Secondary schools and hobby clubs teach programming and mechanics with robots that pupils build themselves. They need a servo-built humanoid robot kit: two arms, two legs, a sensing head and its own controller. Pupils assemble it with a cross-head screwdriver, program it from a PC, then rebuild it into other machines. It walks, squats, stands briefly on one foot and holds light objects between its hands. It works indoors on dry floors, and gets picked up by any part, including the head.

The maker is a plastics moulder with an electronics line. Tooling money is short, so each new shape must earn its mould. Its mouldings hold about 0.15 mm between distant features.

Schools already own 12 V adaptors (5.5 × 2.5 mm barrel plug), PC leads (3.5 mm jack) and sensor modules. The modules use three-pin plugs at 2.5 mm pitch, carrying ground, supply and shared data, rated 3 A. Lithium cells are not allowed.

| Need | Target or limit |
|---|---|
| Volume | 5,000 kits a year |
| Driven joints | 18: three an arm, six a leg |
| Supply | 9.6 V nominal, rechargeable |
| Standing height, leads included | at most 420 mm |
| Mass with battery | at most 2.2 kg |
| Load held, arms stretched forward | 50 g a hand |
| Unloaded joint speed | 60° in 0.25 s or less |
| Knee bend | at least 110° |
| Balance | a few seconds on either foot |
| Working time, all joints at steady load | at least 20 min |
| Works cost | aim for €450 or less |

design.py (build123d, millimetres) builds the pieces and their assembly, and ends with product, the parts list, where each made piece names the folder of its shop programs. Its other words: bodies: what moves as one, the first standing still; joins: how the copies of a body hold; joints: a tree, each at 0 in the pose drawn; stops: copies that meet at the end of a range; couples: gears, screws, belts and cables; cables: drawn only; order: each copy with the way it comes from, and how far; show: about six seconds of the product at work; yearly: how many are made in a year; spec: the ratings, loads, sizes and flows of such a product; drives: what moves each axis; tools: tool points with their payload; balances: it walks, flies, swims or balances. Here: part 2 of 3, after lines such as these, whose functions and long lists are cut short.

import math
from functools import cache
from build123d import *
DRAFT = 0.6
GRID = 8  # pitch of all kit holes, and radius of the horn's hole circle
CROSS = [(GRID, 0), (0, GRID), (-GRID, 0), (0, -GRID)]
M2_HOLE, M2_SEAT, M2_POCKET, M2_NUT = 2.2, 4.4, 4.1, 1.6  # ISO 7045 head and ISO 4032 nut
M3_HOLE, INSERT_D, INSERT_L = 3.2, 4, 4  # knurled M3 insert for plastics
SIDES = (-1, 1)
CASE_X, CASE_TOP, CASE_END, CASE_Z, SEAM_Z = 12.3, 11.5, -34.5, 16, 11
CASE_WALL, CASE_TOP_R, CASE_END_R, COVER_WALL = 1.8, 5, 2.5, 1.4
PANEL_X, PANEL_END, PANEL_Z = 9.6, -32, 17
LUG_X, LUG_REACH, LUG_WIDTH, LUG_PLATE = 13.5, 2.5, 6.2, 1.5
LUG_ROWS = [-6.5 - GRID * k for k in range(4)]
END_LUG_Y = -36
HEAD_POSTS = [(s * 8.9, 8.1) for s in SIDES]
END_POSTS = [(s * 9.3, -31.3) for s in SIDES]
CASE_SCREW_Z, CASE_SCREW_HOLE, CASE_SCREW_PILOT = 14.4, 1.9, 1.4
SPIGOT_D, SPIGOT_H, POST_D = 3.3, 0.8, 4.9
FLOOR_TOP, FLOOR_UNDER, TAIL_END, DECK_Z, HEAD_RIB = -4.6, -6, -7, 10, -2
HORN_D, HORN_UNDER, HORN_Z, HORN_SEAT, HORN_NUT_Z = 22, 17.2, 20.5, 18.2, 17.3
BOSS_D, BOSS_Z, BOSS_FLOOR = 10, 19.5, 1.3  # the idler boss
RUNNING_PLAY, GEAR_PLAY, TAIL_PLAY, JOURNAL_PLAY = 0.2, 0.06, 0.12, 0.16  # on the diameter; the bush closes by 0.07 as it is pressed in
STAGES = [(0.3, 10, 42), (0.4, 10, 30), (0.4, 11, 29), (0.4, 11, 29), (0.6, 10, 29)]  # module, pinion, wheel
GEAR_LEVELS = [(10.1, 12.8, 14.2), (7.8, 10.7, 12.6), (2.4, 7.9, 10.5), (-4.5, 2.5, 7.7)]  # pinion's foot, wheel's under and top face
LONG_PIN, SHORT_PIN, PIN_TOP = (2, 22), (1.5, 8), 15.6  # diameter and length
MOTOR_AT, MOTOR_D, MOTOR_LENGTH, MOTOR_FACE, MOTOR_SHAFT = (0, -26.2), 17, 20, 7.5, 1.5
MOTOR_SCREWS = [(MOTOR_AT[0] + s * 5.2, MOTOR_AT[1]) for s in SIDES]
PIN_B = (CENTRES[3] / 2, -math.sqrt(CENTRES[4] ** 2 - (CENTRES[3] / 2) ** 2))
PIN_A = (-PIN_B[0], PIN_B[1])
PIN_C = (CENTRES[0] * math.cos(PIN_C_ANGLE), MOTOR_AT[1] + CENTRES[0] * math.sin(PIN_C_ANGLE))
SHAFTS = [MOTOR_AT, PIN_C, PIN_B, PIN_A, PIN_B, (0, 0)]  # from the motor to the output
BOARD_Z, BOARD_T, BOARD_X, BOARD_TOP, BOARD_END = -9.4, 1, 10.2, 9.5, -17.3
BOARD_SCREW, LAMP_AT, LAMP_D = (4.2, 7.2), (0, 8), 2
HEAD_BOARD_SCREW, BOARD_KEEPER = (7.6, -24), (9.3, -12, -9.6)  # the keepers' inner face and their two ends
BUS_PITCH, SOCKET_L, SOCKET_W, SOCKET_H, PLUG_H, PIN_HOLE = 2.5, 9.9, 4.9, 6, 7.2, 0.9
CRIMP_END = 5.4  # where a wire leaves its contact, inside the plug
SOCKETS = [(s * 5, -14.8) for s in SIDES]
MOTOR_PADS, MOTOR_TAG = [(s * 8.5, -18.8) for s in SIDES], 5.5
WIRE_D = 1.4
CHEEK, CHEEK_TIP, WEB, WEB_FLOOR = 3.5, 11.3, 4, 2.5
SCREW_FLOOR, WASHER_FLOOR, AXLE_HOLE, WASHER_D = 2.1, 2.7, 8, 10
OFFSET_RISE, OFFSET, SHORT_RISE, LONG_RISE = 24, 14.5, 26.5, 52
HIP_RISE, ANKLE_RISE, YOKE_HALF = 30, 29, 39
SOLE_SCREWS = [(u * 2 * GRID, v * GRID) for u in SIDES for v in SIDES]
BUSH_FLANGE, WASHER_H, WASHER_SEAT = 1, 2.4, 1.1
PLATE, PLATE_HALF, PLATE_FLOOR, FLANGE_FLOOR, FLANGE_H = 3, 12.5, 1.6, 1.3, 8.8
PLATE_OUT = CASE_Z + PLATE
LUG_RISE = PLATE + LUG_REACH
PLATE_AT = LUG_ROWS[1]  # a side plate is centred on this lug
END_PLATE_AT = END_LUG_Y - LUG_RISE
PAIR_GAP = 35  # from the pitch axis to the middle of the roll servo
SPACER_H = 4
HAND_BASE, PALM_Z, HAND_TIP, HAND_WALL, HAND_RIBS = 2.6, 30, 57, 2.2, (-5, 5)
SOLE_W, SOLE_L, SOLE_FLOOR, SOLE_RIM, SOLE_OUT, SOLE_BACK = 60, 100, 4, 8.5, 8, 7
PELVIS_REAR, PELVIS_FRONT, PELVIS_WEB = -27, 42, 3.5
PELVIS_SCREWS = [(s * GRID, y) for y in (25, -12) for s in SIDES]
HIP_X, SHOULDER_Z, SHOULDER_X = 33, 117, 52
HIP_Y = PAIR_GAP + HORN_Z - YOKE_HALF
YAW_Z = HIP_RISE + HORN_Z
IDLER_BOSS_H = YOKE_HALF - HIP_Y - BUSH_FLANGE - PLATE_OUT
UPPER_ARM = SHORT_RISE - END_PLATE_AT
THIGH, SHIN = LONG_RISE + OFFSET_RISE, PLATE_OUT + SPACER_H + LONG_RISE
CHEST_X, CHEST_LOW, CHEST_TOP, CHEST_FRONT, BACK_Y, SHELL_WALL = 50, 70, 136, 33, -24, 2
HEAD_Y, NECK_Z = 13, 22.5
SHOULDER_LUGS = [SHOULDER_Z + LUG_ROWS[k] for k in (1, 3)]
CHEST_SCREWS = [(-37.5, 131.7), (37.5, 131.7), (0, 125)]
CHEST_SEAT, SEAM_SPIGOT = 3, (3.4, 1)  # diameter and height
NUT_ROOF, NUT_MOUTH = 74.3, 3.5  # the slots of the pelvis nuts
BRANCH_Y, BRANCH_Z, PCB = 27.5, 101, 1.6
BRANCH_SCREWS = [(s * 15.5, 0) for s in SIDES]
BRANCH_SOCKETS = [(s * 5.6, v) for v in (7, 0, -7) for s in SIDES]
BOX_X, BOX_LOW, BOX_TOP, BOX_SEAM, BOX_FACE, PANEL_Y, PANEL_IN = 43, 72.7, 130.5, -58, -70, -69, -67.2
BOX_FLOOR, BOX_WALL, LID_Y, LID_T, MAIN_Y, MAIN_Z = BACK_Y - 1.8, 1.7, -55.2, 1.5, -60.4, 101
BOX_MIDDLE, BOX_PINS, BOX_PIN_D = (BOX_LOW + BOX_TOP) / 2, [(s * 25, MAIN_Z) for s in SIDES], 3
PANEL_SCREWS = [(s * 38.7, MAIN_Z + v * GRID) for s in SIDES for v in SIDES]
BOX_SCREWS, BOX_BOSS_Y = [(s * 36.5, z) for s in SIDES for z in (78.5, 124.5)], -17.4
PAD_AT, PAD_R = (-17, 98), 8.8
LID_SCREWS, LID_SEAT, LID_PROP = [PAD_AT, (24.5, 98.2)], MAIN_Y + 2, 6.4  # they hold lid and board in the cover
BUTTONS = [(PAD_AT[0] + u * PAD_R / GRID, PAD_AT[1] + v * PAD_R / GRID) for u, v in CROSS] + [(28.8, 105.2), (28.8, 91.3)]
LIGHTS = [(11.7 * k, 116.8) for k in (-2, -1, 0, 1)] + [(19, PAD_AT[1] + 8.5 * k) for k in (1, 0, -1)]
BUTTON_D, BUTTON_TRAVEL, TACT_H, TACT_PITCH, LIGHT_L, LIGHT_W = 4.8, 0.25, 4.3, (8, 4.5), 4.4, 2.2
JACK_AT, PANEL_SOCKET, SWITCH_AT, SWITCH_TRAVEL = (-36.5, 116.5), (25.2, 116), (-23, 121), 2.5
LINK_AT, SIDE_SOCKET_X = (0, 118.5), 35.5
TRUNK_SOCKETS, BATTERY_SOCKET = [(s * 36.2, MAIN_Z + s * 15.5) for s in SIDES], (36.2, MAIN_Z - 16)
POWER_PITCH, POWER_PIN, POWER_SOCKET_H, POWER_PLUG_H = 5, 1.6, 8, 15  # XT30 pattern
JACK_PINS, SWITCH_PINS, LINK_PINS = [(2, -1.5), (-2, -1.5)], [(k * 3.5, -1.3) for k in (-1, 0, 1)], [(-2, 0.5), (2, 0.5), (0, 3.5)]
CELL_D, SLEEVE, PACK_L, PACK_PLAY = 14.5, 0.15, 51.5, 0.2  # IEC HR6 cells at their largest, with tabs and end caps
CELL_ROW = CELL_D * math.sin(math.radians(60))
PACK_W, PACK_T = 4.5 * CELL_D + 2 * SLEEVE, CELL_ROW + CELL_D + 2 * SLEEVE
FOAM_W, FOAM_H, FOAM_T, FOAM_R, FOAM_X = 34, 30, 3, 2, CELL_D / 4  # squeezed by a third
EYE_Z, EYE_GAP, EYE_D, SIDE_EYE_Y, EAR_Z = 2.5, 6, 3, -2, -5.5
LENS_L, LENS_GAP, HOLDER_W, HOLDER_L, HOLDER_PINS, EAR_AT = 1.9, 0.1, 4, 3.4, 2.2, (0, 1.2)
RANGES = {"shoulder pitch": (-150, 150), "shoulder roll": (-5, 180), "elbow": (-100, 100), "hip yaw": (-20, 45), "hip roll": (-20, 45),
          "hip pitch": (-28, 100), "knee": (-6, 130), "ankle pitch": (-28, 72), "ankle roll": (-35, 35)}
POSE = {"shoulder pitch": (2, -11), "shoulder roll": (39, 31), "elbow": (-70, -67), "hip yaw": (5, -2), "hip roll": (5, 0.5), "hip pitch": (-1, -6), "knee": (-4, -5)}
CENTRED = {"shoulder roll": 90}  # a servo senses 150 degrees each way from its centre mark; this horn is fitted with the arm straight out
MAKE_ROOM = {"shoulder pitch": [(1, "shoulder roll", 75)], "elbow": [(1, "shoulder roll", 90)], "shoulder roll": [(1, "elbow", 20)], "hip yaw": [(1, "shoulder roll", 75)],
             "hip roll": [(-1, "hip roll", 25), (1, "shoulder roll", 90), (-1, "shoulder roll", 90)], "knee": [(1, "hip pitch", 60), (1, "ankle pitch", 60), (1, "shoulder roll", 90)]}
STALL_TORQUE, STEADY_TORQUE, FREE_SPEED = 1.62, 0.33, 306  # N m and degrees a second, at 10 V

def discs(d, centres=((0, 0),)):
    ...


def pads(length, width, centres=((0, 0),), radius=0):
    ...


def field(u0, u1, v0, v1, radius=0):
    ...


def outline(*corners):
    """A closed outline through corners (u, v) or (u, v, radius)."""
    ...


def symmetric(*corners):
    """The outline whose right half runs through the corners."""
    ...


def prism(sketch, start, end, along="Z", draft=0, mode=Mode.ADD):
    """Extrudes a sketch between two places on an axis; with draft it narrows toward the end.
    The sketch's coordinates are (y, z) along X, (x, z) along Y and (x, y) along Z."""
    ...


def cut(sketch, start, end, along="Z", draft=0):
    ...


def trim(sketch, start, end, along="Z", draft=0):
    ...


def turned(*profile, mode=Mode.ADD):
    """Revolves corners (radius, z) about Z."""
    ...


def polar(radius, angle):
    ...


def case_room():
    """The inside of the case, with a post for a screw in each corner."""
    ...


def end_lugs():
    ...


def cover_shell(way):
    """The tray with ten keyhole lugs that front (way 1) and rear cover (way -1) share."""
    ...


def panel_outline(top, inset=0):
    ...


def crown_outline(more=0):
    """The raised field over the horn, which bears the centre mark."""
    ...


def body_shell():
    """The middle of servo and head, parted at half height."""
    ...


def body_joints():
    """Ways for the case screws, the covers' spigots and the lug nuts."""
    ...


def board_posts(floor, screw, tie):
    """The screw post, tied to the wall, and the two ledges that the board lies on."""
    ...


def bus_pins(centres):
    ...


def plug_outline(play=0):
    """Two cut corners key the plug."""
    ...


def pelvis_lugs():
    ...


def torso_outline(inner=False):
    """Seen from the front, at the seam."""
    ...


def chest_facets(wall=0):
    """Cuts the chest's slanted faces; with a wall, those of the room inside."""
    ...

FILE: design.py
def shoulder_seats(way):
    """Openings for a shoulder servo's horn and label, and the holes for its lugs."""
    lugs = [(way * LUG_X, z) for z in SHOULDER_LUGS]
    for side in SIDES:
        cut(Pos(0, SHOULDER_Z) * (discs(HORN_D + 0.8) + crown_outline(0.3)) + field(-PANEL_X - 0.4, PANEL_X + 0.4, SHOULDER_Z + PANEL_END - 0.4, SHOULDER_Z) + discs(M2_HOLE, lugs), side * 46.5, side * 51, "X")
        cut(discs(M2_SEAT, lugs), side * (SHOULDER_X - HORN_Z + CASE_Z + FLANGE_FLOOR), side * 51, "X")


def nut_slots(places, wall):
    """Takes a roofed slot for each pelvis nut out of a shell's room. It opens toward the seam, narrows until it grips, and stops the nut over its hole."""
    for x, y in places:
        way, middle = math.copysign(1, y), (CHEST_LOW + NUT_ROOF) / 2
        mouth, stop = y - way * NUT_MOUTH, y + way * 1.65
        with BuildPart(mode=Mode.PRIVATE) as tunnel:
            prism(field(x - 3.4, x + 3.4, CHEST_LOW, NUT_ROOF + 1.4), wall, mouth, "Y", draft=DRAFT)
            cut(pads(4, NUT_ROOF - CHEST_LOW, [(x, middle)]), mouth, stop, "Y", draft=DRAFT)
            cut(pads(2.3, NUT_ROOF - CHEST_LOW - 0.2, [(x, middle)]), stop, wall, "Y", draft=DRAFT)
        add(tunnel.part, mode=Mode.SUBTRACT)


def yaw_clearances(y0, y1):
    for side in SIDES:
        cut(field(side * 22.3, side * 51, y0, y1), CHEST_LOW - 1, 76.5)


def branch_posts():
    return [(u, BRANCH_Z + v) for u, v in BRANCH_SCREWS]


def chest_room():
    front = CHEST_FRONT - SHELL_WALL
    with BuildPart() as room:
        prism(torso_outline(True), 0, front, "Y", draft=DRAFT)
        chest_facets(SHELL_WALL)
        cut(discs(6.4, CHEST_SCREWS) + pads(4, 3, [(x, 133.5) for x, _ in CHEST_SCREWS[:2]]), front, 0, "Y", draft=DRAFT)
        cut(discs(4.4, branch_posts()), front, BRANCH_Y, "Y", draft=1)
        cut(field(-7.6, 7.6, 70, 83.5), front, front - 3.4, "Y", draft=1)
        nut_slots(PELVIS_SCREWS[:2], front)
    return room.part


@cache
def make_chest():
    with BuildPart() as chest:
        prism(torso_outline(), 0, CHEST_FRONT, "Y")
        chest_facets()
        add(chest_room(), mode=Mode.SUBTRACT)
        prism(symmetric((15, 87.7), (20, 94.3), (41, 94.3), (41, 121.5), (14, 121.5), (14, 118)), CHEST_FRONT, CHEST_FRONT + 0.5, "Y")
        for side in SIDES:  # the lines across the breastplate
            cut(field(side * 19, side * 39, 98.5, 99.3), CHEST_FRONT + 0.5, CHEST_FRONT + 0.2, "Y")
        cut(field(-5.6, 5.6, 72.5, 81.5), CHEST_FRONT, CHEST_FRONT - 3.2, "Y", draft=1)
        cut(pads(8, 4.6, [(s * 32, 78.5) for s in SIDES]), CHEST_FRONT, 21, "Y", draft=1)
        cut(discs(4.5, CHEST_SCREWS), CHEST_FRONT, CHEST_SEAT, "Y", draft=0.5)
        cut(discs(M2_HOLE, CHEST_SCREWS), CHEST_SEAT, 0, "Y")
        cut(discs(1.6, branch_posts()), BRANCH_Y, CHEST_FRONT - 0.6, "Y")
        cut(discs(SEAM_SPIGOT[0] + 0.1, CHEST_SCREWS), 0, SEAM_SPIGOT[1] + 0.2, "Y", draft=10)
        cut(discs(M2_HOLE, PELVIS_SCREWS[:2]), CHEST_LOW, CHEST_LOW + 2.6)
        shoulder_seats(1)
        yaw_clearances(9.5, 23)
        cut(pads(11, 5, [(s * 29.2, 71.3) for s in SIDES]), CHEST_FRONT, 22.5, "Y", draft=1)  # ways for the leg leads
        cut(pads(21, 10, [(0, HEAD_Y)], 2), CHEST_LOW, CHEST_LOW + 3)
        cut(discs(M2_HOLE, [(s * GRID, HEAD_Y) for s in SIDES]) + discs(5.1, [(0, HEAD_Y)]), CHEST_TOP, CHEST_TOP - 3)
    return chest.part


def cable_slots():
    """Ways for the two trunk leads and their plugs, from the controller into the torso."""
    return pads(21, 8, [(math.copysign(28.5, x), z + math.copysign(0.8, -x)) for x, z in TRUNK_SOCKETS], 2)


def back_room():
    rear = BACK_Y + SHELL_WALL
    with BuildPart() as room:
        prism(torso_outline(True), 0, rear, "Y", draft=DRAFT)
        trim(symmetric((CHEST_X, 1), (CHEST_X, -14.6), (42.6, rear)), 60, 140)
        cut(discs(4.6, CHEST_SCREWS) + pads(3, 3, [(x, 133.5) for x, _ in CHEST_SCREWS[:2]]), rear, 0, "Y", draft=DRAFT)
        cut(discs(4.6, BOX_SCREWS), rear, BOX_BOSS_Y, "Y", draft=1)
        nut_slots(PELVIS_SCREWS[2:], rear)
    return room.part


@cache
def make_back_shell():
    rear = BACK_Y + SHELL_WALL
    with BuildPart() as shell:
        prism(torso_outline(), 0, BACK_Y, "Y")
        trim(symmetric((CHEST_X, 1), (CHEST_X, -17.5), (43.5, BACK_Y)), 60, 140)
        add(back_room(), mode=Mode.SUBTRACT)
        prism(field(-42.5, 42.5, CHEST_LOW, BOX_LOW - 0.1), BACK_Y, -34, "Y", draft=1)  # the shelf under the controller
        prism(discs(SEAM_SPIGOT[0], CHEST_SCREWS), 0, SEAM_SPIGOT[1], "Y", draft=10)
        cut(discs(1.6, CHEST_SCREWS), SEAM_SPIGOT[1], -7, "Y")
        cut(discs(1.6, BOX_SCREWS), BOX_BOSS_Y, BACK_Y, "Y")
        cut(cable_slots() + discs(BOX_PIN_D + 0.1, BOX_PINS), rear, BACK_Y, "Y")
        cut(discs(M2_HOLE, PELVIS_SCREWS[2:]), CHEST_LOW, CHEST_LOW + 2.6)
        for side in SIDES:  # the line across each flank
            cut(field(-17.5, -1, MAIN_Z - 0.3, MAIN_Z + 0.3), side * (CHEST_X - 0.3), side * CHEST_X, "X")
        shoulder_seats(-1)
    return shell.part


def branch_board_outline():
    return pads(37, 22, radius=2)


def make_branch_board():
    with BuildPart() as board:
        prism(branch_board_outline(), 0, PCB)
        cut(discs(M2_HOLE, BRANCH_SCREWS) + discs(PIN_HOLE, bus_pins(BRANCH_SOCKETS)), 0, PCB)
    return board.part


# The controller


def box_outline(wall=0):
    x, low, top = BOX_X - wall, BOX_LOW + wall, BOX_TOP - wall
    return symmetric((x - 1.8, low), (x, low + 7), (x, top - 7), (x - 1.8, top))


def box_profile(wall=0, face=BOX_FACE):
    """Seen from the side, with the two slanted edges of the panel."""
    return outline((0, BOX_LOW + wall - 0.5), (BOX_SEAM - 1.5 + 0.4 * wall, BOX_LOW + wall - 0.5), (face, 80.3 + (face - BOX_FACE) * -0.75 + 1.25 * wall), (face, 121.5 + (face - BOX_FACE) * 0.9 - 1.35 * wall), (BOX_SEAM - 1.5 + 0.4 * wall, BOX_TOP - wall + 0.5), (0, BOX_TOP - wall + 0.5))


def socket_notches(start, end, mode=Mode.SUBTRACT):
    """The side sockets and the PC socket look out through the seam."""
    prism(pads(11, SOCKET_L + 0.6, [(s * 38.5, MAIN_Z) for s in SIDES]) + field(-3.3, 3.3, LINK_AT[1] - 1.5, BOX_TOP + 2), start, end, "Y", mode=mode)


def chevron(u, v):
    """The raised angle beside the direction button on that side of the pad."""
    corners = [(8.3, 5.7), (14, 0), (8.3, -5.7), (7.7, -5.1), (12.8, 0), (7.7, 5.1)]
    return outline(*[(PAD_AT[0] + (a * u - b * v) / GRID, PAD_AT[1] + (a * v + b * u) / GRID) for a, b in corners])


def cover_room():
    board, x = MAIN_Y - PCB, SWITCH_AT[0]
    with BuildPart() as room:
        prism(box_outline(SHELL_WALL), BOX_SEAM, PANEL_IN, "Y", draft=1)
        trim(box_profile(SHELL_WALL, PANEL_IN), -50, 50, "X")
        cut(discs(6.4, PANEL_SCREWS), PANEL_IN, board, "Y", draft=1)
        cut(discs(4.4, LID_SCREWS), PANEL_IN, board, "Y", draft=DRAFT)
        prism(discs(8.4, [JACK_AT]), board, PANEL_Y + 0.2, "Y", draft=DRAFT)
        prism(field(x - 6.4, x + 6.4, 118, 123.4), BOX_SEAM, board - 3.5, "Y", draft=DRAFT)
        prism(field(x - 5.1, x + 5.1, 122, 127.2), BOX_SEAM, board - 2.8, "Y", draft=DRAFT)
        prism(discs(7.4, BUTTONS), board, PANEL_IN - 0.2, "Y")  # the caps have 0.3 of play, so that no switch is held down
        socket_notches(BOX_SEAM, MAIN_Y - 0.2, Mode.ADD)
    return room.part


@cache
def make_controller_cover():
    board, x = MAIN_Y - PCB, SWITCH_AT[0]
    with BuildPart() as cover:
        prism(box_outline(), BOX_SEAM, BOX_FACE, "Y", draft=1)
        trim(box_profile(), -50, 50, "X")
        prism(outline((BOX_SEAM, 126), (BOX_SEAM, BOX_TOP + 0.6), (BOX_SEAM - 5, BOX_TOP + 0.4), (BOX_FACE + 2.5, 125.2), (BOX_FACE + 5, 123)), -6.3, 6.3, "X")  # the PC socket's hood
        prism(discs(9.6, [(0, BOX_SEAM)]) & field(-5, 5, BOX_SEAM, BOX_FACE), BOX_TOP, BOX_TOP + 1.2)
        add(cover_room(), mode=Mode.SUBTRACT)
        cut(outline((-40.6, 84), (40.6, 84), (40.6, 116.7), (32, 116.7), (32, 119.6), (-29.5, 119.6), (-29.5, 111.4), (-40.6, 111.4)), BOX_FACE, PANEL_Y, "Y")
        prism(discs(8.8, BUTTONS[4:]), PANEL_Y, BOX_FACE + 0.2, "Y")
        for u, v in CROSS:
            prism(chevron(u, v), PANEL_Y, BOX_FACE + 0.2, "Y")
            ring = [(PAD_AT[0] + u / 2, PAD_AT[1] + v / 2)]
            prism(discs(3.4, ring) - discs(2.6, ring), PANEL_Y, PANEL_Y - 0.25, "Y")
        cut(discs(BUTTON_D + 0.4, BUTTONS) + pads(LIGHT_L, LIGHT_W, LIGHTS) + pads(SOCKET_L + 0.5, SOCKET_W + 0.4, [PANEL_SOCKET]) + discs(6.2, [JACK_AT]), BOX_FACE, PANEL_IN + 1, "Y")
        cut(discs(9.6, [JACK_AT]) + field(32.8, 41.4, 117.4, 120.9), BOX_FACE, BOX_FACE + 0.3, "Y")  # round the jack, and the name plate
        cut(discs(1.6, LID_SCREWS), board, PANEL_IN - 0.2, "Y")
        cut(discs(4.3, PANEL_SCREWS), BOX_FACE, board - 1.4, "Y", draft=DRAFT)
        cut(discs(M2_HOLE, PANEL_SCREWS), board - 1.4, board, "Y")
        cut(field(x - 5.2, x + 5.2, 123.9, 127.3), BOX_FACE, board, "Y", draft=DRAFT)
    return cover.part


@cache
def make_controller_base():
    """A tub for the battery, screwed to the back shell from inside."""
    side_rib, end_rib = PACK_W / 2 + PACK_PLAY + 0.8, PACK_L / 2 + PACK_PLAY + 1.5
    with BuildPart() as room:
        prism(box_outline(BOX_WALL), BOX_SEAM, BOX_FLOOR, "Y", draft=DRAFT)
        prism(box_outline(BOX_WALL - 0.5), BOX_SEAM, BOX_SEAM + 1, "Y", draft=30)  # leads in the lid, which locates the panel
        cut(discs(4.6, PANEL_SCREWS) + pads(2, 2, [(x + math.copysign(2.4, x), z) for x, z in PANEL_SCREWS]), BOX_FLOOR, LID_Y, "Y", draft=0.5)
        # Ribs beside the pack, each as high as the cell that it meets, and at its ends
        cut(pads(1.6, 8, [(-side_rib, MAIN_Z)]), BOX_FLOOR, BOX_FLOOR - PACK_T + 4, "Y", draft=0.5)
        cut(pads(1.6, 8, [(side_rib, MAIN_Z)]), BOX_FLOOR, BOX_FLOOR - CELL_D + 4, "Y", draft=0.5)
        cut(pads(1.4, 3, [(u * CELL_D, BOX_MIDDLE + v * end_rib) for u in SIDES for v in SIDES]), BOX_FLOOR, BOX_FLOOR - PACK_T + 4, "Y", draft=0.5)
    with BuildPart() as base:
        prism(box_outline(), BOX_SEAM, BACK_Y, "Y", draft=DRAFT)
        add(room.part, mode=Mode.SUBTRACT)
        prism(discs(BOX_PIN_D, BOX_PINS), BACK_Y, BACK_Y + 1.2, "Y")
        prism(discs(BOX_PIN_D, BOX_PINS), BACK_Y + 1.2, BACK_Y + 1.8, "Y", draft=30)
        cut(discs(1.6, PANEL_SCREWS), LID_Y, LID_Y + 7.5, "Y")
        cut(discs(M2_HOLE, BOX_SCREWS) + cable_slots(), BOX_FLOOR, BACK_Y, "Y")
        socket_notches(BOX_SEAM, LID_Y)
    return base.part


def make_battery_lid():
    """Two screws hold it and the main board in the cover, so that the panel comes off whole. Its rim enters the base."""
    top = LID_Y - LID_T
    with BuildPart() as lid:
        prism(box_outline(BOX_WALL + 0.2), LID_Y, top, "Y", draft=1)
        prism(discs(4.3, PANEL_SCREWS) + discs(LID_PROP, LID_SCREWS), top, MAIN_Y, "Y", draft=DRAFT)  # spacers, and props under the buttons
        cut(discs(M2_HOLE + 0.1, PANEL_SCREWS + LID_SCREWS), MAIN_Y, LID_Y, "Y", draft=DRAFT)
        cut(discs(4.3, LID_SCREWS), LID_Y, LID_SEAT, "Y", draft=DRAFT)
        cut(pads(12, SOCKET_L + 0.9, [(x + math.copysign(3, x), z) for x, z in (*TRUNK_SOCKETS, BATTERY_SOCKET)]), top, LID_Y, "Y", draft=1)
        socket_notches(LID_Y, top)
    return lid.part


def make_battery():
    """Eight AA cells, nested in two rows."""
    cells = [((k - 1.5 + row / 4) * CELL_D, row * CELL_ROW / 2) for k in range(4) for row in SIDES]
    with BuildPart() as pack:
        prism(discs(CELL_D + 2 * SLEEVE, cells) + outline(cells[0], cells[1], cells[-1], cells[-2]), -PACK_L / 2, PACK_L / 2)
    return pack.part


def make_battery_pad():
    with BuildPart() as pad:
        prism(pads(FOAM_W, FOAM_H, radius=FOAM_R), 0, FOAM_T)
    return pad.part


def on_main(*places):
    """Places on the panel, in the main board's coordinates."""
    return [(x, z - MAIN_Z) for x, z in places]


def upright_pins(centre, count=3, pitch=BUS_PITCH):
    return [(centre[0], centre[1] + (k - (count - 1) / 2) * pitch) for k in range(count)]


def main_board_pins():
    """The pins of each socket and of the power switch, from pin 1 on."""
    about = lambda centre, pins: [(centre[0] + u, centre[1] + v) for u, v in pins]
    pins = {"panel": bus_pins([PANEL_SOCKET]), "left trunk": upright_pins(TRUNK_SOCKETS[0]), "right trunk": upright_pins(TRUNK_SOCKETS[1]), "battery": upright_pins(BATTERY_SOCKET, 2, POWER_PITCH),
            "left": upright_pins((1.2 - SIDE_SOCKET_X, MAIN_Z)), "right": upright_pins((SIDE_SOCKET_X - 1.2, MAIN_Z))[::-1],  # the right socket is turned half round
            "jack": about(JACK_AT, JACK_PINS), "switch": about(SWITCH_AT, SWITCH_PINS), "link": about(LINK_AT, LINK_PINS)}
    return {name: on_main(*places) for name, places in pins.items()}


def main_board_outline():
    return field(-40.85, 40.85, 80 - MAIN_Z, 123.6 - MAIN_Z, 3)


def make_main_board():
    with BuildPart() as board:
        prism(main_board_outline(), 0, PCB)
        cut(discs(M2_HOLE, on_main(*PANEL_SCREWS, *LID_SCREWS)) + discs(PIN_HOLE, sum(main_board_pins().values(), [])), 0, PCB)
        cut(discs(POWER_PIN + 0.2, main_board_pins()["battery"]), 0, PCB)
    return board.part


def make_button():
    """It stands on the switch at z = 0."""
    with BuildPart() as cap:
        turned((0, 0), (3.4, 0), (3.4, 0.8), (BUTTON_D / 2, 0.8), (BUTTON_D / 2 - 0.05, 3.5), (BUTTON_D / 2 - 0.5, 4), (0.7, 4), (0.5, 3.6), (0, 3.6))
    return cap.part


def make_light_guide():
    """It stands over its LED on two legs, shut in between board and panel; the board's top is z = 0."""
    under, face = MAIN_Y - PCB - PANEL_IN, MAIN_Y - PCB - PANEL_Y - 0.3
    with BuildPart() as guide:
        prism(pads(LIGHT_L + 1.4, LIGHT_W + 0.6), under, 0.2, draft=1)
        cut(pads(3.2, 4), 0.2, 1.4)
        prism(pads(LIGHT_L - RUNNING_PLAY, LIGHT_W - RUNNING_PLAY), under, face)
    return guide.part


def make_tact_switch():
    """6 x 6 x 4.3 for surface mounting, with its terminals at +X and -X."""
    with BuildPart() as body:
        prism(pads(6, 6), 0, 3.1)
        prism(pads(5.7, 5.7), 3.1, 3.5)
        prism(discs(0.84, [(u * 2.28, v * 2.28) for u in SIDES for v in SIDES]), 3.5, 3.7)
        cut(discs(3.7), 2.2, 3.5)
        for u in SIDES:
            leg = outline(*[(u * x, z) for x, z in [(2.7, 1), (2.7, 1.3), (3.7, 1.3), (3.7, 0.3), (4.5, 0.3), (4.5, 0), (3.4, 0), (3.4, 1)]])
            for v in SIDES:
                prism(leg, v * TACT_PITCH[1] / 2 - 0.35, v * TACT_PITCH[1] / 2 + 0.35, "Y")
    return body.part


def make_tact_plunger():
    with BuildPart() as plunger:
        prism(discs(3.5), 2.7, TACT_H)
        chamfer(plunger.faces().sort_by(Axis.Z)[-1].edges(), 0.15)
    return plunger.part


def make_slide_switch():
    """Its slider stands out at +Y."""
    with BuildPart() as body:
        prism(field(-6, 6, -2, 2), 0, 3.2)
        prism(discs(0.7, SWITCH_PINS), 0, -2.2)
        cut(field(-3.5 - SWITCH_TRAVEL / 2, 3.5 + SWITCH_TRAVEL / 2, -0.6, 2), 0.6, 2.6)
    return body.part


def make_slide_switch_knob():
    with BuildPart() as knob:
        prism(field(-3.5, 3.5, -0.55, 3.1), 0.65, 2.55)
        prism(outline((3.1, 0.65), (3.1, 4.6), (3.9, 4.6), (6, 2.2), (6, 0.65)), -3.5, 3.5, "X")
        prism(outline((3.1, 2), (3.1, 5.4), (4.6, 5.4), (6, 3.6), (6, 2)), -1.2, 1.2, "X")
    return knob.part


def make_power_socket():
    """For a 5.5 x 2.5 mm barrel plug."""
    with BuildPart() as socket:
        turned((0, 0), (4, 0), (4, 6.7), (3.05, 6.7), (3.05, 7.6), (2.85, 7.6), (2.85, 0.6), (1.25, 0.6), (1.25, 6), (0.6, 6.8), (0, 6.8))
        prism(discs(0.7, JACK_PINS), 0, -2.2)
    return socket.part


def make_link_socket():
    """For a 3.5 mm jack plug, which enters from +Y."""
    with BuildPart() as socket:
        prism(field(-3, 3, -1, 10.5), 0, 5)
        prism(discs(5, [(0, 2.5)]), 10.5, 12.6, "Y")
        prism(discs(0.7, LINK_PINS), 0, -2.2)
        cut(discs(3.6, [(0, 2.5)]), 12.6, -1, "Y")
    return socket.part


def make_angled_socket():
    """A bus socket that lies on its board; the pins turn toward -Y."""
    with BuildPart() as socket:
        prism(pads(SOCKET_L, SOCKET_W), 0, SOCKET_H)
        cut(plug_outline(0.03), 1.2, SOCKET_H)
        prism(discs(0.7, bus_pins([(0, 0)])), -1.2, 4.5)
        prism(discs(0.8, bus_pins([(0, -1.2)])), 0.5, -SOCKET_W / 2 - 2.2, "Y")
    return socket.part


def power_pins():
    return [(s * POWER_PITCH / 2, 0) for s in SIDES]


def power_outline(inset=0):
    """One round end keys the plug."""
    x, y = 5.1 - inset, 2.6 - inset
    return outline((-x, -y), (x, -y, y - 0.1), (x, y, y - 0.1), (-x, y))


def make_battery_socket():
    with BuildPart() as socket:
        prism(power_outline(), 0, POWER_SOCKET_H)
        cut(power_outline(0.6), 2, POWER_SOCKET_H)
        prism(discs(POWER_PIN, power_pins()), -2.2, 7)
    return socket.part


def make_battery_plug():
    with BuildPart() as plug:
        prism(power_outline(0.63), 2, POWER_SOCKET_H + 0.1)
        prism(power_outline(), POWER_SOCKET_H + 0.1, POWER_PLUG_H)
        cut(discs(POWER_PIN, power_pins()), 2, 7.3)
        cut(discs(2.4, power_pins()), POWER_PLUG_H - 2, POWER_PLUG_H)
    return plug.part


# The sensor head: a servo's case with a fixed disc in place of the horn


@cache
def make_head_base():
    screws = [(s * GRID, 0) for s in SIDES]
    with BuildPart() as base:
        cover_shell(1)
        prism(panel_outline(-3), CASE_Z, PANEL_Z)
        prism(discs(HORN_D), CASE_Z, NECK_Z, draft=1)
        prism(discs(5), NECK_Z, NECK_Z + 1.8)
        cut(discs(HORN_D - 4) - discs(4.2, screws), CASE_Z - COVER_WALL, NECK_Z - 1.8, draft=1)
        cut(discs(1.6, screws), NECK_Z, CASE_Z - COVER_WALL)
        cut(discs(2, [(k * 4, -25) for k in (-1, 0, 1)]), CASE_Z - COVER_WALL, PANEL_Z)  # the buzzer sounds through here
        cut(discs(CASE_SCREW_HOLE, HEAD_POSTS + END_POSTS), SEAM_Z - SPIGOT_H, CASE_Z)
        cut(discs(3.5, HEAD_POSTS + END_POSTS), CASE_SCREW_Z, NECK_Z)
    return base.part


def eye_row(middle):
    return [(middle + s * EYE_GAP / 2, EYE_Z) for s in SIDES]


@cache
def make_head_body():
    brow = symmetric((CASE_X + 0.5, CASE_TOP + 0.5, CASE_TOP_R + 0.5), (CASE_X + 0.5, -8))
    with BuildPart() as body:
        body_shell()
        prism(brow, 0, 7.5, draft=DRAFT)
        prism(brow, 0, -2.5, draft=DRAFT)
        cut(case_room(), SEAM_Z, 0, draft=DRAFT)
        cut(case_room(), -SEAM_Z, 0, draft=DRAFT)
        prism(field(-11, 11, SOCKETS[0][1] - 1.5, SOCKETS[0][1] + 1.5), 0, HEAD_RIB)
        board_posts(HEAD_RIB, HEAD_BOARD_SCREW, field(HEAD_BOARD_SCREW[0], CASE_X - 1, HEAD_BOARD_SCREW[1] - 1.2, HEAD_BOARD_SCREW[1] + 1.2))
        prism(pads(2.2, 2, [(s * 10.1, 4.9) for s in SIDES]), HEAD_RIB, BOARD_Z, draft=DRAFT)  # ledges at the sensors' end
        cut(discs(EYE_D + 0.1, eye_row(0)) + discs(2.4, [(0, EAR_Z)]), CASE_TOP - 2.5, CASE_TOP + 1, "Y")
        for side in SIDES:
            cut(discs(EYE_D + 0.1, eye_row(SIDE_EYE_Y)), side * 10, side * 14, "X")
        body_joints()
    return body.part


def eye_places():
    """For each emitter and phototransistor: the middle of its holder, and the way that it looks."""
    back = CASE_WALL + LENS_GAP + LENS_L + HOLDER_L / 2
    ahead = [((x, CASE_TOP - back), (0, 1)) for x, _ in eye_row(0)]
    return ahead + [((side * (CASE_X - back), y), (side, 0)) for side in SIDES for y, _ in eye_row(SIDE_EYE_Y)]

def sensor_pads():
    """The two holes in the head's board for each holder."""
    return [[(x + s * abs(v) * HOLDER_PINS / 2, y + s * abs(u) * HOLDER_PINS / 2) for s in SIDES] for (x, y), (u, v) in eye_places()]


def head_board_outline():
    return symmetric((6.2, BOARD_TOP), (6.2, 5.4, 1), (BOARD_X, 5.4), (BOARD_X, -28.9), (7, -28.9, 0.8), (7, -32.3))


def make_head_board():
    with BuildPart() as board:
        prism(head_board_outline(), 0, BOARD_T)
        cut(discs(CASE_SCREW_HOLE, [(-HEAD_BOARD_SCREW[0], HEAD_BOARD_SCREW[1])]) + discs(PIN_HOLE, bus_pins(SOCKETS)) + discs(0.7, [(-x, y) for pair in sensor_pads() for x, y in pair]), 0, BOARD_T)
    return board.part


def make_infrared_part():
    """A 3 mm emitter or phototransistor in a raised right-angle holder. It stands on the board at z = 0 and looks toward +Y."""
    rise = EYE_Z - BOARD_Z
    with BuildPart() as lamp:
        prism(discs(EYE_D, [(0, rise)]), HOLDER_L / 2, HOLDER_L / 2 + LENS_L, "Y")
        fillet(lamp.faces().sort_by(Axis.Y)[-1].edges(), 1.2)
        prism(pads(HOLDER_W, HOLDER_L), 0, rise + HOLDER_W / 2)
        prism(discs(0.5, [(s * HOLDER_PINS / 2, 0) for s in SIDES]), 0, -BOARD_T - 0.8)
    return lamp.part


def make_microphone():
    with BuildPart() as capsule:
        prism(discs(4), 0, 1.3)
    return capsule.part


# Putting it together: each copy gets its place, its body and its step in the order

X, Y, Z = Vector(1, 0, 0), Vector(0, 1, 0), Vector(0, 0, 1)
HAND = {-1: "left", 1: "right"}
places, bodies, links = {}, {"torso": []}, {}
joints, couples, drives, joins, stops, cables, order = [], [], [], [], [], [], []
ports = {}


def seat(origin=(0, 0, 0), z=Z, x=None, y=None):
    """The place whose Z, and X or Y, point as given."""
    return Location(Plane(origin, Vector(y).cross(Vector(z)) if x is None else x, z))


def point(at, p=(0, 0, 0)):
    return [round(v, 3) for v in (at * Pos(p)).position]


def way(at, v):
    return [round(c, 5) for c in (at * Pos(v)).position - at.position]


def put(piece, body, at):
    places.setdefault(piece, []).append(at)
    name = f"{piece}-{len(places[piece])}"
    bodies.setdefault(body, []).append(name)
    return name


def first(*names):
    return {"put": list(names)}


def step(names, at, direction, travel=12):
    return {"put": names if isinstance(names, list) else [names], "from": way(at, direction), "travel": travel}


def route(names, at, *moves):
    return {"put": names if isinstance(names, list) else [names], "path": [way(at, move) for move in moves]}


def group(name, *steps):
    order.append({"group": name, "steps": list(steps)})
    return "@" + name


def screws(piece, body, at, seats, direction):
    """Screws whose heads bear at the seats and face that way."""
    side = X if abs(Vector(direction).X) < 0.5 else Y
    return step([put(piece, body, at * seat(p, direction, side)) for p in seats], at, direction, int(piece.rpartition("x")[2]) + 4)


def nuts(body, at, seats, direction):
    return step([put("Nut M2", body, at * seat(p, direction, X)) for p in seats], at, direction, 5)


def flat(points, z):
    return [(x, y, z) for x, y in points]


def hinge(name, on, moves, at, axis, **more):
    joints.append({"name": name, "type": "hinge", "on": on, "moves": moves, "at": point(at), "axis": way(at, axis), **more})


def angle(side, axis):
    k = side > 0
    if axis == "ankle pitch":  # the ankles keep the soles flat
        return POSE["knee"][k] - POSE["hip pitch"][k]
    return -POSE["hip roll"][k] if axis == "ankle roll" else POSE[axis][k]


def limb(side, torso):
    """For each axis of one side: the link that carries it, the link that it turns, its direction, and that link's place."""
    chain = [("shoulder pitch", "torso", "shoulder", (side * SHOULDER_X, 0, SHOULDER_Z), X),
             ("shoulder roll", "shoulder", "upper arm", (side * OFFSET_RISE, 0, -OFFSET), -side * Y),
             ("elbow", "upper arm", "forearm", (0, 0, -UPPER_ARM), -side * Y),
             ("hip yaw", "torso", "hip yoke", (side * HIP_X, 0, HIP_RISE), -side * Z),
             ("hip roll", "hip yoke", "hip block", (0, HIP_Y, -HIP_RISE), -side * Y),
             ("hip pitch", "hip block", "thigh", (0, 0, 0), X),
             ("knee", "thigh", "shin", (0, -OFFSET, -THIGH), -X),
             ("ankle pitch", "shin", "ankle block", (0, OFFSET, -SHIN), X),
             ("ankle roll", "ankle block", "foot", (0, 0, 0), -side * Y)]
    found, axes = {"torso": torso}, {}
    for axis, parent, child, origin, direction in chain:
        found[child] = found[parent] * Location(origin, direction, angle(side, axis))
        axes[axis] = parent, child, direction, found[child]
    return axes


def link(side, name):
    return name if name == "torso" else f"{HAND[side]} {name}"


TORSO = Pos(0, 0, SOLE_FLOOR + ANKLE_RISE - limb(-1, Pos())["ankle roll"][3].position.Z)
AXES = {side: limb(side, TORSO) for side in SIDES}
links["torso"] = TORSO
for side in SIDES:
    for axis, (parent, child, direction, at) in AXES[side].items():
        links[link(side, child)] = at
        clear = {f"{HAND[side * whose]} {other}": value - angle(side * whose, other) for whose, other, value in MAKE_ROOM.get(axis, [])}
        hinge(f"{HAND[side]} {axis}", link(side, parent), link(side, child), at, direction, range=[limit - angle(side, axis) for limit in RANGES[axis]], **({"after": clear} if clear else {}))


def lug_nuts(body, at, lugs, covers):
    """Nuts go in from the side, between the two rows of lugs, and are then pressed up into their pockets."""
    rows = {}
    for x, y, face in lugs:
        end = y == END_LUG_Y
        out = (0, -8, 0) if end else (math.copysign(8, x), 0, 0)
        nut = put("Nut M2", body, at * seat((x, y, face * (CASE_Z - LUG_PLATE)), -face * Z, X if end else Y))
        joins.append([nut, covers[face > 0], "press"])
        rows.setdefault((face, out), []).append(nut)
    return [route(names, at, (0, 0, -face * (CASE_Z - LUG_PLATE - SEAM_Z + 0.2)), out) for (face, out), names in rows.items()]


def side_lug_row(x, faces=SIDES, rows=(0, 2)):
    return [(x * LUG_X, LUG_ROWS[k], face) for face in faces for k in rows]


END_LUG_SET = [(x, y, face) for x, y in end_lugs() for face in SIDES]


def board_with_sockets(name, piece, body, at):
    """A servo's or the head's board, and the steps that solder its sockets."""
    on = at * Pos(0, 0, BOARD_Z) * Rot(0, 180, 0)
    board = put(piece, body, on)
    ports[name] = [(body, on * Pos(-x, y, BOARD_T)) for x, y in SOCKETS]
    sockets = [put("Bus socket", body, place) for _, place in ports[name]]
    joins.extend([socket, board, "solder"] for socket in sockets)
    return board, [first(board), *[step(socket, at, -Z) for socket in sockets]]


def closing(name, body, at, cover, front, board_screw):
    """Board screw, both covers and the four long screws."""
    pipe = put("Light pipe", body, at * Pos(LAMP_AT))
    insert = put("Insert M3", body, at * Pos(0, 0, BOSS_FLOOR - BOSS_Z + INSERT_L))
    joins.append([insert, cover, "press"])
    rear = group(f"{name} rear", first(cover), step([pipe, insert], at, Z))
    return [screws("Tapping screw 1.7x5", body, at, [(*board_screw, BOARD_Z - BOARD_T)], -Z), step(rear, at, -Z), step(front, at, Z),
            screws("Tapping screw 1.7x29", body, at, flat(HEAD_POSTS + END_POSTS, CASE_SCREW_Z), Z)]


def gear_angles(output):
    """The angle of each shaft, from the motor's to the output's, with the teeth in mesh."""
    angles = [output]
    for k in reversed(range(len(STAGES))):
        _, pinion, wheel = STAGES[k]
        line = math.degrees(math.atan2(SHAFTS[k][1] - SHAFTS[k + 1][1], SHAFTS[k][0] - SHAFTS[k + 1][0]))
        angles.insert(0, (line + 180 + (180 - (angles[0] - line) * wheel) / pinion) % 360)
    return angles


def servo(side, axis, carrier, origin, horn, tail, lugs, plugs=(0, 1)):
    """One servo in the link that carries its case. Gives its place, and the name of its group."""
    parent, child, direction, _ = AXES[side][axis]
    name, body, driven = f"{HAND[side]} {axis}", link(side, carrier), link(side, child if carrier == parent else parent)
    at = links[body] * seat(origin, horn, y=-tail)
    sense = round(horn.dot(direction)) * (1 if carrier == parent else -1)
    turns = [at * Pos(shaft) * Rot(0, 0, a) for shaft, a in zip(SHAFTS, gear_angles(sense * (angle(side, axis) - CENTRED.get(axis, 0))))]
    out = turns[-1]

    case, motor = put("Servo body", body, at), put("Motor", body, at * Pos(*MOTOR_AT, MOTOR_FACE))
    spinning = [f"{name} motor"] + [f"{name} gear {k}" for k in (1, 2, 3, 4)]
    shaft = put("Motor shaft", spinning[0], turns[0] * Pos(0, 0, MOTOR_FACE))
    gears = [put(piece, owner, turn) for piece, owner, turn in zip(("Pinion", "First gear", "Second gear", "Third gear", "Fourth gear", "Output gear"), spinning + [driven], turns)]
    pins = [put("Long gear pin", body, at * Pos(*PIN_A, PIN_TOP - LONG_PIN[1])), put("Gear axle", body, at * Pos(PIN_B)), put("Short gear pin", body, at * Pos(*PIN_C, PIN_TOP - SHORT_PIN[1]))]
    rear, front, bush = put("Rear cover", body, at), put("Front cover", body, at), put("Output bush", body, at)
    board, soldering = board_with_sockets(name, "Servo board", body, at)
    sensor, wiper = put("Potentiometer", body, at), put("Potentiometer rotor", driven, out)
    joins.extend([[gears[0], shaft, "press"], [sensor, board, "solder"], [wiper, gears[5], "press"], [bush, front, "press"], *[[pin, case, "press"] for pin in pins]])
    for k in reversed(range(len(STAGES))):
        hinge(spinning[k], body, spinning[k], turns[k] * Pos(0, 0, GEAR_LEVELS[k - 1][1] if k else MOTOR_FACE), Z)
        couples.append({"follows": spinning[k], "drive": (spinning + [name])[k + 1], "ratio": -STAGES[k][2] / STAGES[k][1] * (sense if k == 4 else 1), "between": gears[k:k + 2]})
    drives.append({"joint": name, "by": [motor, shaft], "rated": STEADY_TORQUE, "peak": STALL_TORQUE, "speed": FREE_SPEED})
    motor_leads(body, at)

    wheel = put("Horn", driven, out)
    threads = [put("Nut M2", driven, out * seat((x, y, HORN_NUT_Z), Z, X if y else Y)) for x, y in CROSS]
    joins.extend([piece, wheel, "press"] for piece in (gears[5], *threads))
    disc = group(f"{name} horn", first(wheel), step(threads, at, -Z, 5))
    return at, group(
        f"{name} servo", first(case),
        step(group(f"{name} motor", first(motor, shaft), step(gears[0], at, Z, 8)), at, -Z, 30),
        screws("Screw M1.6x5", body, at, flat(MOTOR_SCREWS, DECK_Z), Z),
        step(pins, at, Z, 20),
        *[step(gear, at, Z, 28) for gear in reversed(gears[1:])],
        step(group(f"{name} board", *soldering, step([sensor, wiper], at, Z, 6)), at, -Z),
        *closing(name, body, at, rear, group(f"{name} front", first(front), step(bush, at, -Z, 8)), BOARD_SCREW),
        step(disc, at, Z, 8),
        screws("Tapping screw 2.6x8", driven, at, [(0, 0, HORN_SEAT)], Z),
        *lug_nuts(body, at, lugs, (rear, front)), *[plug_in(name, k) for k in plugs])


def flange_screws(body, at, holes):
    """Screws through both flanges of a plate."""
    return [screws("Screw M2x6", body, at, [(side * (CASE_Z + FLANGE_FLOOR), y, LUG_RISE) for y in holes], side * X) for side in SIDES]


def pivot(frame_body, servo_body, at, half, rise, offset, horn):
    """A U-frame's bearing: the step that seats its bush, and those that screw it to horn and boss."""
    side = round(Vector(way(at, X)).dot(Vector(way(links[servo_body], horn))))
    boss = at * seat((-side * (half - BUSH_FLANGE), offset, rise), -side * X, Y)
    washer = boss * Pos(0, 0, BUSH_FLANGE + WASHER_FLOOR + 0.2)
    return route(put("Idler bush", servo_body, boss), at, (side * 5, 0, 0), (0, 0, 20)), [
        screws("Screw M2x6", frame_body, at, [(side * (half + SCREW_FLOOR), offset + u, rise + v) for u, v in CROSS], side * X),
        step(put("Idler washer", servo_body, washer), washer, Z, 6),
        screws("Screw M3x10", servo_body, washer, [(0, 0, WASHER_SEAT)], Z)]


def arm(side):
    """Gives the steps that hang one arm on its shoulder servo."""
    shoulder, upper, fore = [link(side, name) for name in ("shoulder", "upper arm", "forearm")]
    end = (0, 0, END_PLATE_AT)

    _, elbow_servo = servo(side, "elbow", "forearm", (0, 0, 0), Y, -Z, END_LUG_SET, plugs=[side < 0])
    plate, palm = links[fore] * seat(end, Z, Y), links[fore] * seat(end, -Z, y=side * X)
    hand = group(f"{HAND[side]} hand", first(put("End plate", fore, plate)), step(put("Hand", fore, palm), palm, Z),
                 route([put("Nut M2", fore, palm * Pos(*hole, HAND_BASE + 0.2) * Rot(0, 0, 90)) for hole in CROSS], palm, 4 * Z, -28 * Y),
                 screws("Screw M2x6", fore, plate, flat(CROSS, PLATE_FLOOR), Z))
    forearm = group(fore, first(elbow_servo), step(hand, plate, -Z), *flange_screws(fore, plate, (-GRID, GRID)))

    _, roll_servo = servo(side, "shoulder roll", "upper arm", (0, 0, 0), Y, -Z, END_LUG_SET)
    plate, fork = links[upper] * seat(end, Z, Y), links[upper] * seat(end, -Z, Y)
    bush, elbow = pivot(upper, fore, fork, HORN_Z, SHORT_RISE, 0, Y)
    frames = group(f"{HAND[side]} elbow frame", first(put("End plate", upper, plate)), nuts(upper, plate, flat(CROSS, PLATE_FLOOR), Z),
                   step(put("Short frame", upper, fork), fork, Z), screws("Screw M2x6", upper, fork, flat(CROSS, WEB_FLOOR), Z))
    whole = group(f"{HAND[side]} arm", first(roll_servo), step(frames, plate, -Z), *flange_screws(upper, plate, (-GRID, GRID)), bush, step(forearm, fork, Z, 35), *elbow)

    bracket = links[shoulder] * seat((0, 0, 0), side * X, y=-Z)
    bush, roll = pivot(shoulder, upper, bracket, HORN_Z, OFFSET_RISE, OFFSET, Y)
    return [step(put("Offset frame", shoulder, bracket), bracket, Z), screws("Screw M2x6", shoulder, bracket, flat(CROSS, WEB_FLOOR), Z), bush, step(whole, bracket, Z, 35), *roll]


def block(side, joint, tail):
    """The two servos of a hip or ankle, tied together with crossed axes."""
    name = f"{joint} block"
    body = link(side, name)
    at, middle = links[body], tail * -PLATE_AT
    _, roll = servo(side, f"{joint} roll", name, (0, -PAIR_GAP, 0), -Y, tail, side_lug_row(-1) + side_lug_row(1), (0, 1) if joint == "hip" else [side < 0])
    _, pitch = servo(side, f"{joint} pitch", name, (0, 0, 0), -side * X, tail, side_lug_row(-1) + side_lug_row(1))
    steps, plates = [first(roll)], [at * seat(middle + (s * PLATE_OUT, -PAIR_GAP, 0), -s * X, Y) for s in SIDES]
    for plate in plates:
        steps += [step(put("Pair plate", body, plate), plate, -Z), *flange_screws(body, plate, (-GRID, GRID))]
    steps.append(step(pitch, at, Y, 15))
    steps += [screws("Screw M2x6", body, plate, [(PAIR_GAP - LUG_X, y, PLATE - FLANGE_FLOOR) for y in (-GRID, GRID)], -Z) for plate in plates]
    front = at * seat(middle + (0, PLATE_OUT, 0), -Y, y=-tail)
    bearer, insert = put("Idler plate", body, front), put("Insert M3", body, front * Pos(0, -PLATE_AT, BOSS_FLOOR - IDLER_BOSS_H + INSERT_L))
    joins.append([insert, bearer, "press"])
    idler = group(f"{body} idler", first(bearer), step(insert, front, Z))
    return group(body, *steps, step(idler, front, -Z), *flange_screws(body, front, (-GRID, GRID)))


def leg(side):
    """Gives the steps that hang one leg on its yaw servo."""
    yoke, hip, thigh, shin, ankle, foot = [link(side, name) for name in ("hip yoke", "hip block", "thigh", "shin", "ankle block", "foot")]
    inward = -side * X

    stirrup = links[foot] * seat((0, -HIP_Y, -ANKLE_RISE), Z, Y)
    sole = links[foot] * Pos(side * SOLE_OUT, -SOLE_BACK, -ANKLE_RISE - SOLE_FLOOR)
    foot_bush, ankle_roll = pivot(foot, ankle, stirrup, YOKE_HALF, ANKLE_RISE, 0, -Y)
    shoe = group(foot, first(put("Sole", foot, sole)), nuts(foot, links[foot], [(y, x - HIP_Y, -ANKLE_RISE - PLATE_FLOOR) for x, y in SOLE_SCREWS], -Z),
                 step(put("Ankle yoke", foot, stirrup), stirrup, Z), screws("Screw M2x6", foot, stirrup, flat(SOLE_SCREWS, WEB_FLOOR), Z),
                 foot_bush, step(block(side, "ankle", Z), stirrup, Z, 35), *ankle_roll)

    _, knee_servo = servo(side, "knee", "shin", (0, 0, 0), inward, Y, side_lug_row(side))
    plate = links[shin] * seat((0, OFFSET, -PLATE_OUT), Z, X)
    fork = links[shin] * seat((0, OFFSET, -PLATE_OUT - SPACER_H), -Z, y=Y)
    shin_bush, ankle_pitch = pivot(shin, ankle, fork, HORN_Z, LONG_RISE, 0, inward)
    shin_frames = group(f"{shin} frames", first(put("Side plate", shin, plate)), nuts(shin, plate, flat(CROSS, PLATE_FLOOR), Z),
                        step(put("Spacer", shin, plate * Rot(180, 0, 0)), plate, -Z), step(put("Long frame", shin, fork), fork, Z), screws("Screw M2x10", shin, fork, flat(CROSS, WEB_FLOOR), Z))
    lower = group(f"{HAND[side]} lower leg", first(knee_servo), step(shin_frames, plate, -Z), *flange_screws(shin, plate, (-GRID, GRID)), shin_bush, step(shoe, fork, Z, 70), *ankle_pitch)

    top = links[thigh] * seat((0, 0, -LONG_RISE), Z, y=Y)
    under = links[thigh] * seat((0, 0, -LONG_RISE), -Z, y=-Y)
    hip_bush, hip_pitch = pivot(thigh, hip, top, HORN_Z, LONG_RISE, 0, inward)
    knee_bush, knee = pivot(thigh, shin, under, HORN_Z, OFFSET_RISE, OFFSET, inward)
    whole = group(f"{HAND[side]} leg", first(put("Long frame", thigh, top)), nuts(thigh, top, flat(CROSS, WEB_FLOOR), Z),
                  step(put("Offset frame", thigh, under), under, Z), screws("Screw M2x8", thigh, under, flat(CROSS, WEB_FLOOR), Z),
                  hip_bush, step(block(side, "hip", -Z), top, Z, 70), *hip_pitch, knee_bush, step(lower, under, Z, 35), *knee)

    bridge = links[yoke] * seat((0, 0, 0), -Z, Y)
    bush, hip_roll = pivot(yoke, hip, bridge, YOKE_HALF, HIP_RISE, 0, -Y)
    return [step(put("Hip yoke", yoke, bridge), bridge, Z), screws("Screw M2x6", yoke, bridge, flat(CROSS, WEB_FLOOR), Z), bush, step(whole, bridge, Z, 35), *hip_roll]


def head():
    at = TORSO * seat((0, HEAD_Y, CHEST_TOP + NECK_Z), -Z, y=Y)
    case = put("Head body", "torso", at)
    board, soldering = board_with_sockets("head", "Head board", "torso", at)
    lamps = [put(("Infrared emitter", "Phototransistor")[k % 2], "torso", at * seat((*place, BOARD_Z), Z, y=(*looks, 0))) for k, (place, looks) in enumerate(eye_places())]
    microphone = put("Microphone", "torso", at * Pos(*EAR_AT, BOARD_Z))
    joins.extend([sensor, board, "solder"] for sensor in (*lamps, microphone))
    fitted = group("head board", *soldering, step([microphone, *lamps], at, Z, 18))
    return group("head", first(case), step(fitted, at, -Z, 20),
                 *closing("head", "torso", at, put("Rear cover", "torso", at), put("Head base", "torso", at), HEAD_BOARD_SCREW), plug_in("head", 0))


def slide(name, unit, at, axis, travel):
    """A switch's travel; its spring or detent and its stops are inside the bought unit."""
    joints.append({"name": name, "type": "slide", "on": "torso", "moves": name, "at": point(at), "axis": way(at, axis), "range": [0, travel], "holds_by": unit})


def controller():
    """Gives the steps that build it on the back shell; the panel's four screws free it as a whole, and the battery under it."""
    under = TORSO * seat((0, MAIN_Y, MAIN_Z), -Y, X)
    on = lambda place: under * Pos(*on_main(place)[0], PCB)
    behind = lambda place: under * Pos(*on_main(place)[0], 0) * Rot(0, 180, 0)
    board, cover = put("Main board", "torso", under), put("Controller cover", "torso", TORSO)

    ports["panel"] = [("torso", on(PANEL_SOCKET))]
    ports["trunks"] = [("torso", behind(place) * Rot(0, 0, 90)) for place in TRUNK_SOCKETS]
    ports["sides"] = [("torso", TORSO * seat((side * SIDE_SOCKET_X, MAIN_Y + SOCKET_W / 2, MAIN_Z), side * X, y=Y)) for side in SIDES]
    cells = behind(BATTERY_SOCKET) * Rot(0, 0, 90)
    switch = put("Power switch", "torso", on(SWITCH_AT))
    knob = put("Power switch slider", "power switch", on(SWITCH_AT) * Pos(SWITCH_TRAVEL / 2, 0, 0))
    slide("power switch", [knob, switch], on(SWITCH_AT), -X, SWITCH_TRAVEL)
    stops.extend({"joint": "power switch", "at": end, "between": [knob, switch]} for end in (0, SWITCH_TRAVEL))
    front = [put("Panel socket", "torso", ports["panel"][0][1]), put("Power socket", "torso", on(JACK_AT))]
    back = [put("Battery socket", "torso", cells), put("PC socket", "torso", behind(LINK_AT)),
            *[put("Bus socket", "torso", place) for _, place in ports["trunks"]], *[put("Angled bus socket", "torso", place) for _, place in ports["sides"]]]
    keys, caps = [], []
    for place, name in zip(BUTTONS, ("right", "up", "left", "down", "start", "mode")):
        name, top = f"{name} button", on(place) * Pos(0, 0, TACT_H)
        keys.append([put("Tactile switch", "torso", on(place) * Rot(0, 0, 90)), put("Tactile switch plunger", name, on(place))])
        caps.append(put("Mode button" if name == "mode button" else "Button", name, top))
        slide(name, keys[-1], top, -Z, BUTTON_TRAVEL)
    guides = [put("Light guide", "torso", on(place)) for place in LIGHTS]
    joins.extend([part, board, "solder"] for part in [switch, *front, *back, *[key[0] for key in keys]])
    fitted = group("main board", first(board), step(front, under, Z), step([switch, knob], under, Z), *[step(key, under, Z) for key in keys], step(back, under, -Z))

    plug = put("Battery plug", "torso", cells)
    joins.append([plug, back[0], "press"])  # held by its sprung contacts, and pulled by hand
    pack = TORSO * Pos(0, BOX_FLOOR - PACK_T / 2, BOX_MIDDLE)
    lid, pad = put("Battery lid", "torso", TORSO), put("Battery pad", "torso", TORSO * seat((FOAM_X, LID_Y, BOX_MIDDLE), Y, X))
    joins.append([pad, lid, "glue"])
    battery_leads(cells)
    panel = group("panel", first(cover), step(guides, TORSO, Y, 14), step(caps, TORSO, Y, 14), step(fitted, TORSO, Y, 14),
                  step(lid, TORSO, Y), screws("Tapping screw 2x8", "torso", TORSO, [(x, LID_SEAT, z) for x, z in LID_SCREWS], Y), step(pad, TORSO, Y),
                  step(plug, TORSO, Y), plug_in("trunks", 0), plug_in("trunks", 1))
    return [step(put("Controller base", "torso", TORSO), TORSO, -Y, 15), screws("Tapping screw 2x8", "torso", TORSO, [(x, BOX_FLOOR, z) for x, z in BOX_SCREWS], -Y),
            step(put("Battery", "torso", pack), TORSO, -Y, 35), step(panel, TORSO, -Y, 15),
            screws("Tapping screw 2x14", "torso", TORSO, [(x, MAIN_Y - PCB - 1.4, z) for x, z in PANEL_SCREWS], -Y)]


def plug_in(port, k, travel=10):
    body, at = ports[port][k]
    socket = next(f"{piece}-{n + 1}" for piece in ("Bus socket", "Panel socket", "Angled bus socket") for n, place in enumerate(places.get(piece, [])) if place is at)
    plug = put("Bus plug", body, at)
    joins.append([plug, socket, "press"])  # held by its contacts and a friction latch, and pulled by hand
    return step(plug, at, Z, travel)


def torso():
    shoulders = [servo(side, "shoulder pitch", "torso", (side * (SHOULDER_X - HORN_Z), 0, SHOULDER_Z), side * X, -Z, side_lug_row(-1, [1], (1, 3)) + side_lug_row(1, [1], (1, 3)), [side < 0])[1] for side in SIDES]
    yaws = [servo(side, "hip yaw", "torso", (side * HIP_X, 0, YAW_Z), -Z, Y, side_lug_row(-side, rows=(1, 3)))[1] for side in SIDES]
    upper, lower = TORSO * Pos(0, 0, YAW_Z), TORSO * Pos(0, 0, YAW_Z) * Rot(0, 180, 0)
    lugs = flat(pelvis_lugs(), CASE_Z + PLATE_FLOOR)
    pelvis = group("pelvis", first(put("Pelvis frame", "torso", upper)), *[step(yaw, TORSO, -Z, 25) for yaw in yaws], screws("Screw M2x6", "torso", upper, lugs, Z))

    branch = TORSO * seat((0, BRANCH_Y, BRANCH_Z), -Y, X)
    board = put("Branch board", "torso", branch)
    ports["branch"] = [("torso", branch * Pos(*place, PCB)) for place in BRANCH_SOCKETS]
    sockets = [put("Bus socket", "torso", place) for _, place in ports["branch"]]
    joins.extend([socket, board, "solder"] for socket in sockets)

    def floor_nuts(pairs, out):
        names = [put("Nut M2", "torso", TORSO * seat((x, y, CHEST_LOW + SHELL_WALL - 0.18 + abs(y) * math.tan(math.radians(DRAFT))), Z, Y)) for x, y in pairs]
        return route(names, TORSO, 7 * out, 3 * Z, 22 * out)

    def shoulder_screws(y):
        return [screws("Screw M2x6", "torso", TORSO, [(side * (SHOULDER_X - HORN_Z + CASE_Z + FLANGE_FLOOR), y, z) for z in SHOULDER_LUGS], side * X) for side in SIDES]

    chest, shell = put("Chest", "torso", TORSO), put("Back shell", "torso", TORSO)
    back = group("back", first(shell), floor_nuts(PELVIS_SCREWS[2:], Y))
    roof = CHEST_TOP - SHELL_WALL + 0.1 - HEAD_Y * math.tan(math.radians(DRAFT))
    return [first(chest), floor_nuts(PELVIS_SCREWS[:2], -Y), step(head(), TORSO, Z), screws("Tapping screw 2x6", "torso", TORSO, [(side * GRID, HEAD_Y, roof) for side in SIDES], -Z),
            step(group("branch", first(board), step(sockets, branch, Z)), TORSO, -Y, 35), screws("Tapping screw 2x6", "torso", branch, flat(BRANCH_SCREWS, PCB), Z),
            *[plug_in("branch", k, 30) for k in range(len(BRANCH_SOCKETS))],
            *[step(shoulder, TORSO, -Y, 25) for shoulder in shoulders], *shoulder_screws(LUG_X),
            step(back, TORSO, -Y, 25), *shoulder_screws(-LUG_X), screws("Tapping screw 2x8", "torso", TORSO, [(x, CHEST_SEAT, z) for x, z in CHEST_SCREWS], Y),
            step(pelvis, TORSO, -Z), screws("Screw M2x6", "torso", upper, flat(PELVIS_SCREWS, CASE_Z + PELVIS_WEB - 2), -Z),
            step(put("Pelvis frame", "torso", lower), TORSO, -Z, 25), screws("Screw M2x6", "torso", lower, lugs, Z),
            *controller(), plug_in("panel", 0), plug_in("sides", 0), plug_in("sides", 1)]


# Leads

UNDER_CHEEK = HORN_Z - WIRE_D / 2 - 0.4  # where a lead runs between a servo and the frame round it


def headings(points, start, end):
    """A direction at each point of a way."""
    between = [((b - a).normalized() + (c - b).normalized()).normalized() for a, b, c in zip(points, points[1:], points[2:])]
    return [start, *between, end]


def wire(d, finish, owners, points, directions):
    cables.append({"d": d, "finish": finish, "through": [[body, [round(v, 2) for v in p], [round(v, 3) for v in h]] for body, p, h in zip(owners, points, directions)]})


def carried(across, directions):
    """The side of a ribbon of wires, followed along its way without a twist."""
    sides = [across]
    for a, b in zip(directions, directions[1:]):
        sides.append(sides[-1] - (a + b) * (sides[-1].dot(b) / (1 + a.dot(b))))
    return sides


def lead(source, target, *via):
    """A bus lead of three wires, from plug to plug, through (link, x, y, z). It twists in its free spans, so that each pin reaches the same pin."""
    (from_body, a), (to_body, b) = source, target
    points = [Vector(point(a, (0, 0, CRIMP_END))), *[Vector(point(links[body], p)) for body, *p in via], Vector(point(b, (0, 0, CRIMP_END)))]
    directions = headings(points, Vector(way(a, Z)), -Vector(way(b, Z)))
    cheeks = {k + 1: Vector(way(links[body], X)) for k, (body, x, _, _) in enumerate(via) if abs(x) == UNDER_CHEEK}  # there the ribbon lies flat
    for k, normal in cheeks.items():
        directions[k] = (directions[k] - normal * directions[k].dot(normal)).normalized()
    sides, last = carried(Vector(way(a, X)), directions), Vector(way(b, X))
    twist = math.atan2(directions[-1].cross(sides[-1]).dot(last), sides[-1].dot(last))
    free = [0 if k in cheeks or k + 1 in cheeks else (q - p).length for k, (p, q) in enumerate(zip(points, points[1:]))]
    for k, along in enumerate(directions):
        u, v = polar(1, twist * sum(free[:k]) / sum(free))
        sides[k] = sides[k] * u + along.cross(sides[k]) * v
        if k in cheeks:
            sides[k] = (sides[k] - cheeks[k] * sides[k].dot(cheeks[k])).normalized()
    gaps = [BUS_PITCH, BUS_PITCH - 0.3, *[WIRE_D + 0.4] * (len(via) - 2), BUS_PITCH - 0.3, BUS_PITCH]
    for k in (-1, 0, 1):
        wire(WIRE_D, "#161616 plastic", [from_body, *[v[0] for v in via], to_body], [p + side * (k * gap) for p, side, gap in zip(points, sides, gaps)], directions)


def short_lead(d, finish, body, at, points, start, end):
    points = [Vector(point(at, p)) for p in points]
    wire(d, finish, [body] * len(points), points, headings(points, Vector(way(at, start)), Vector(way(at, end))))


def motor_leads(body, at):
    for (x, y), side in zip(MOTOR_PADS, SIDES):
        short_lead(0.8, "black plastic", body, at, [(x, y, BOARD_Z - BOARD_T), (side * 7, y - 3, -13.3), (side * MOTOR_TAG, MOTOR_AT[1] + 0.2, -13.5)], -Z, -Y)
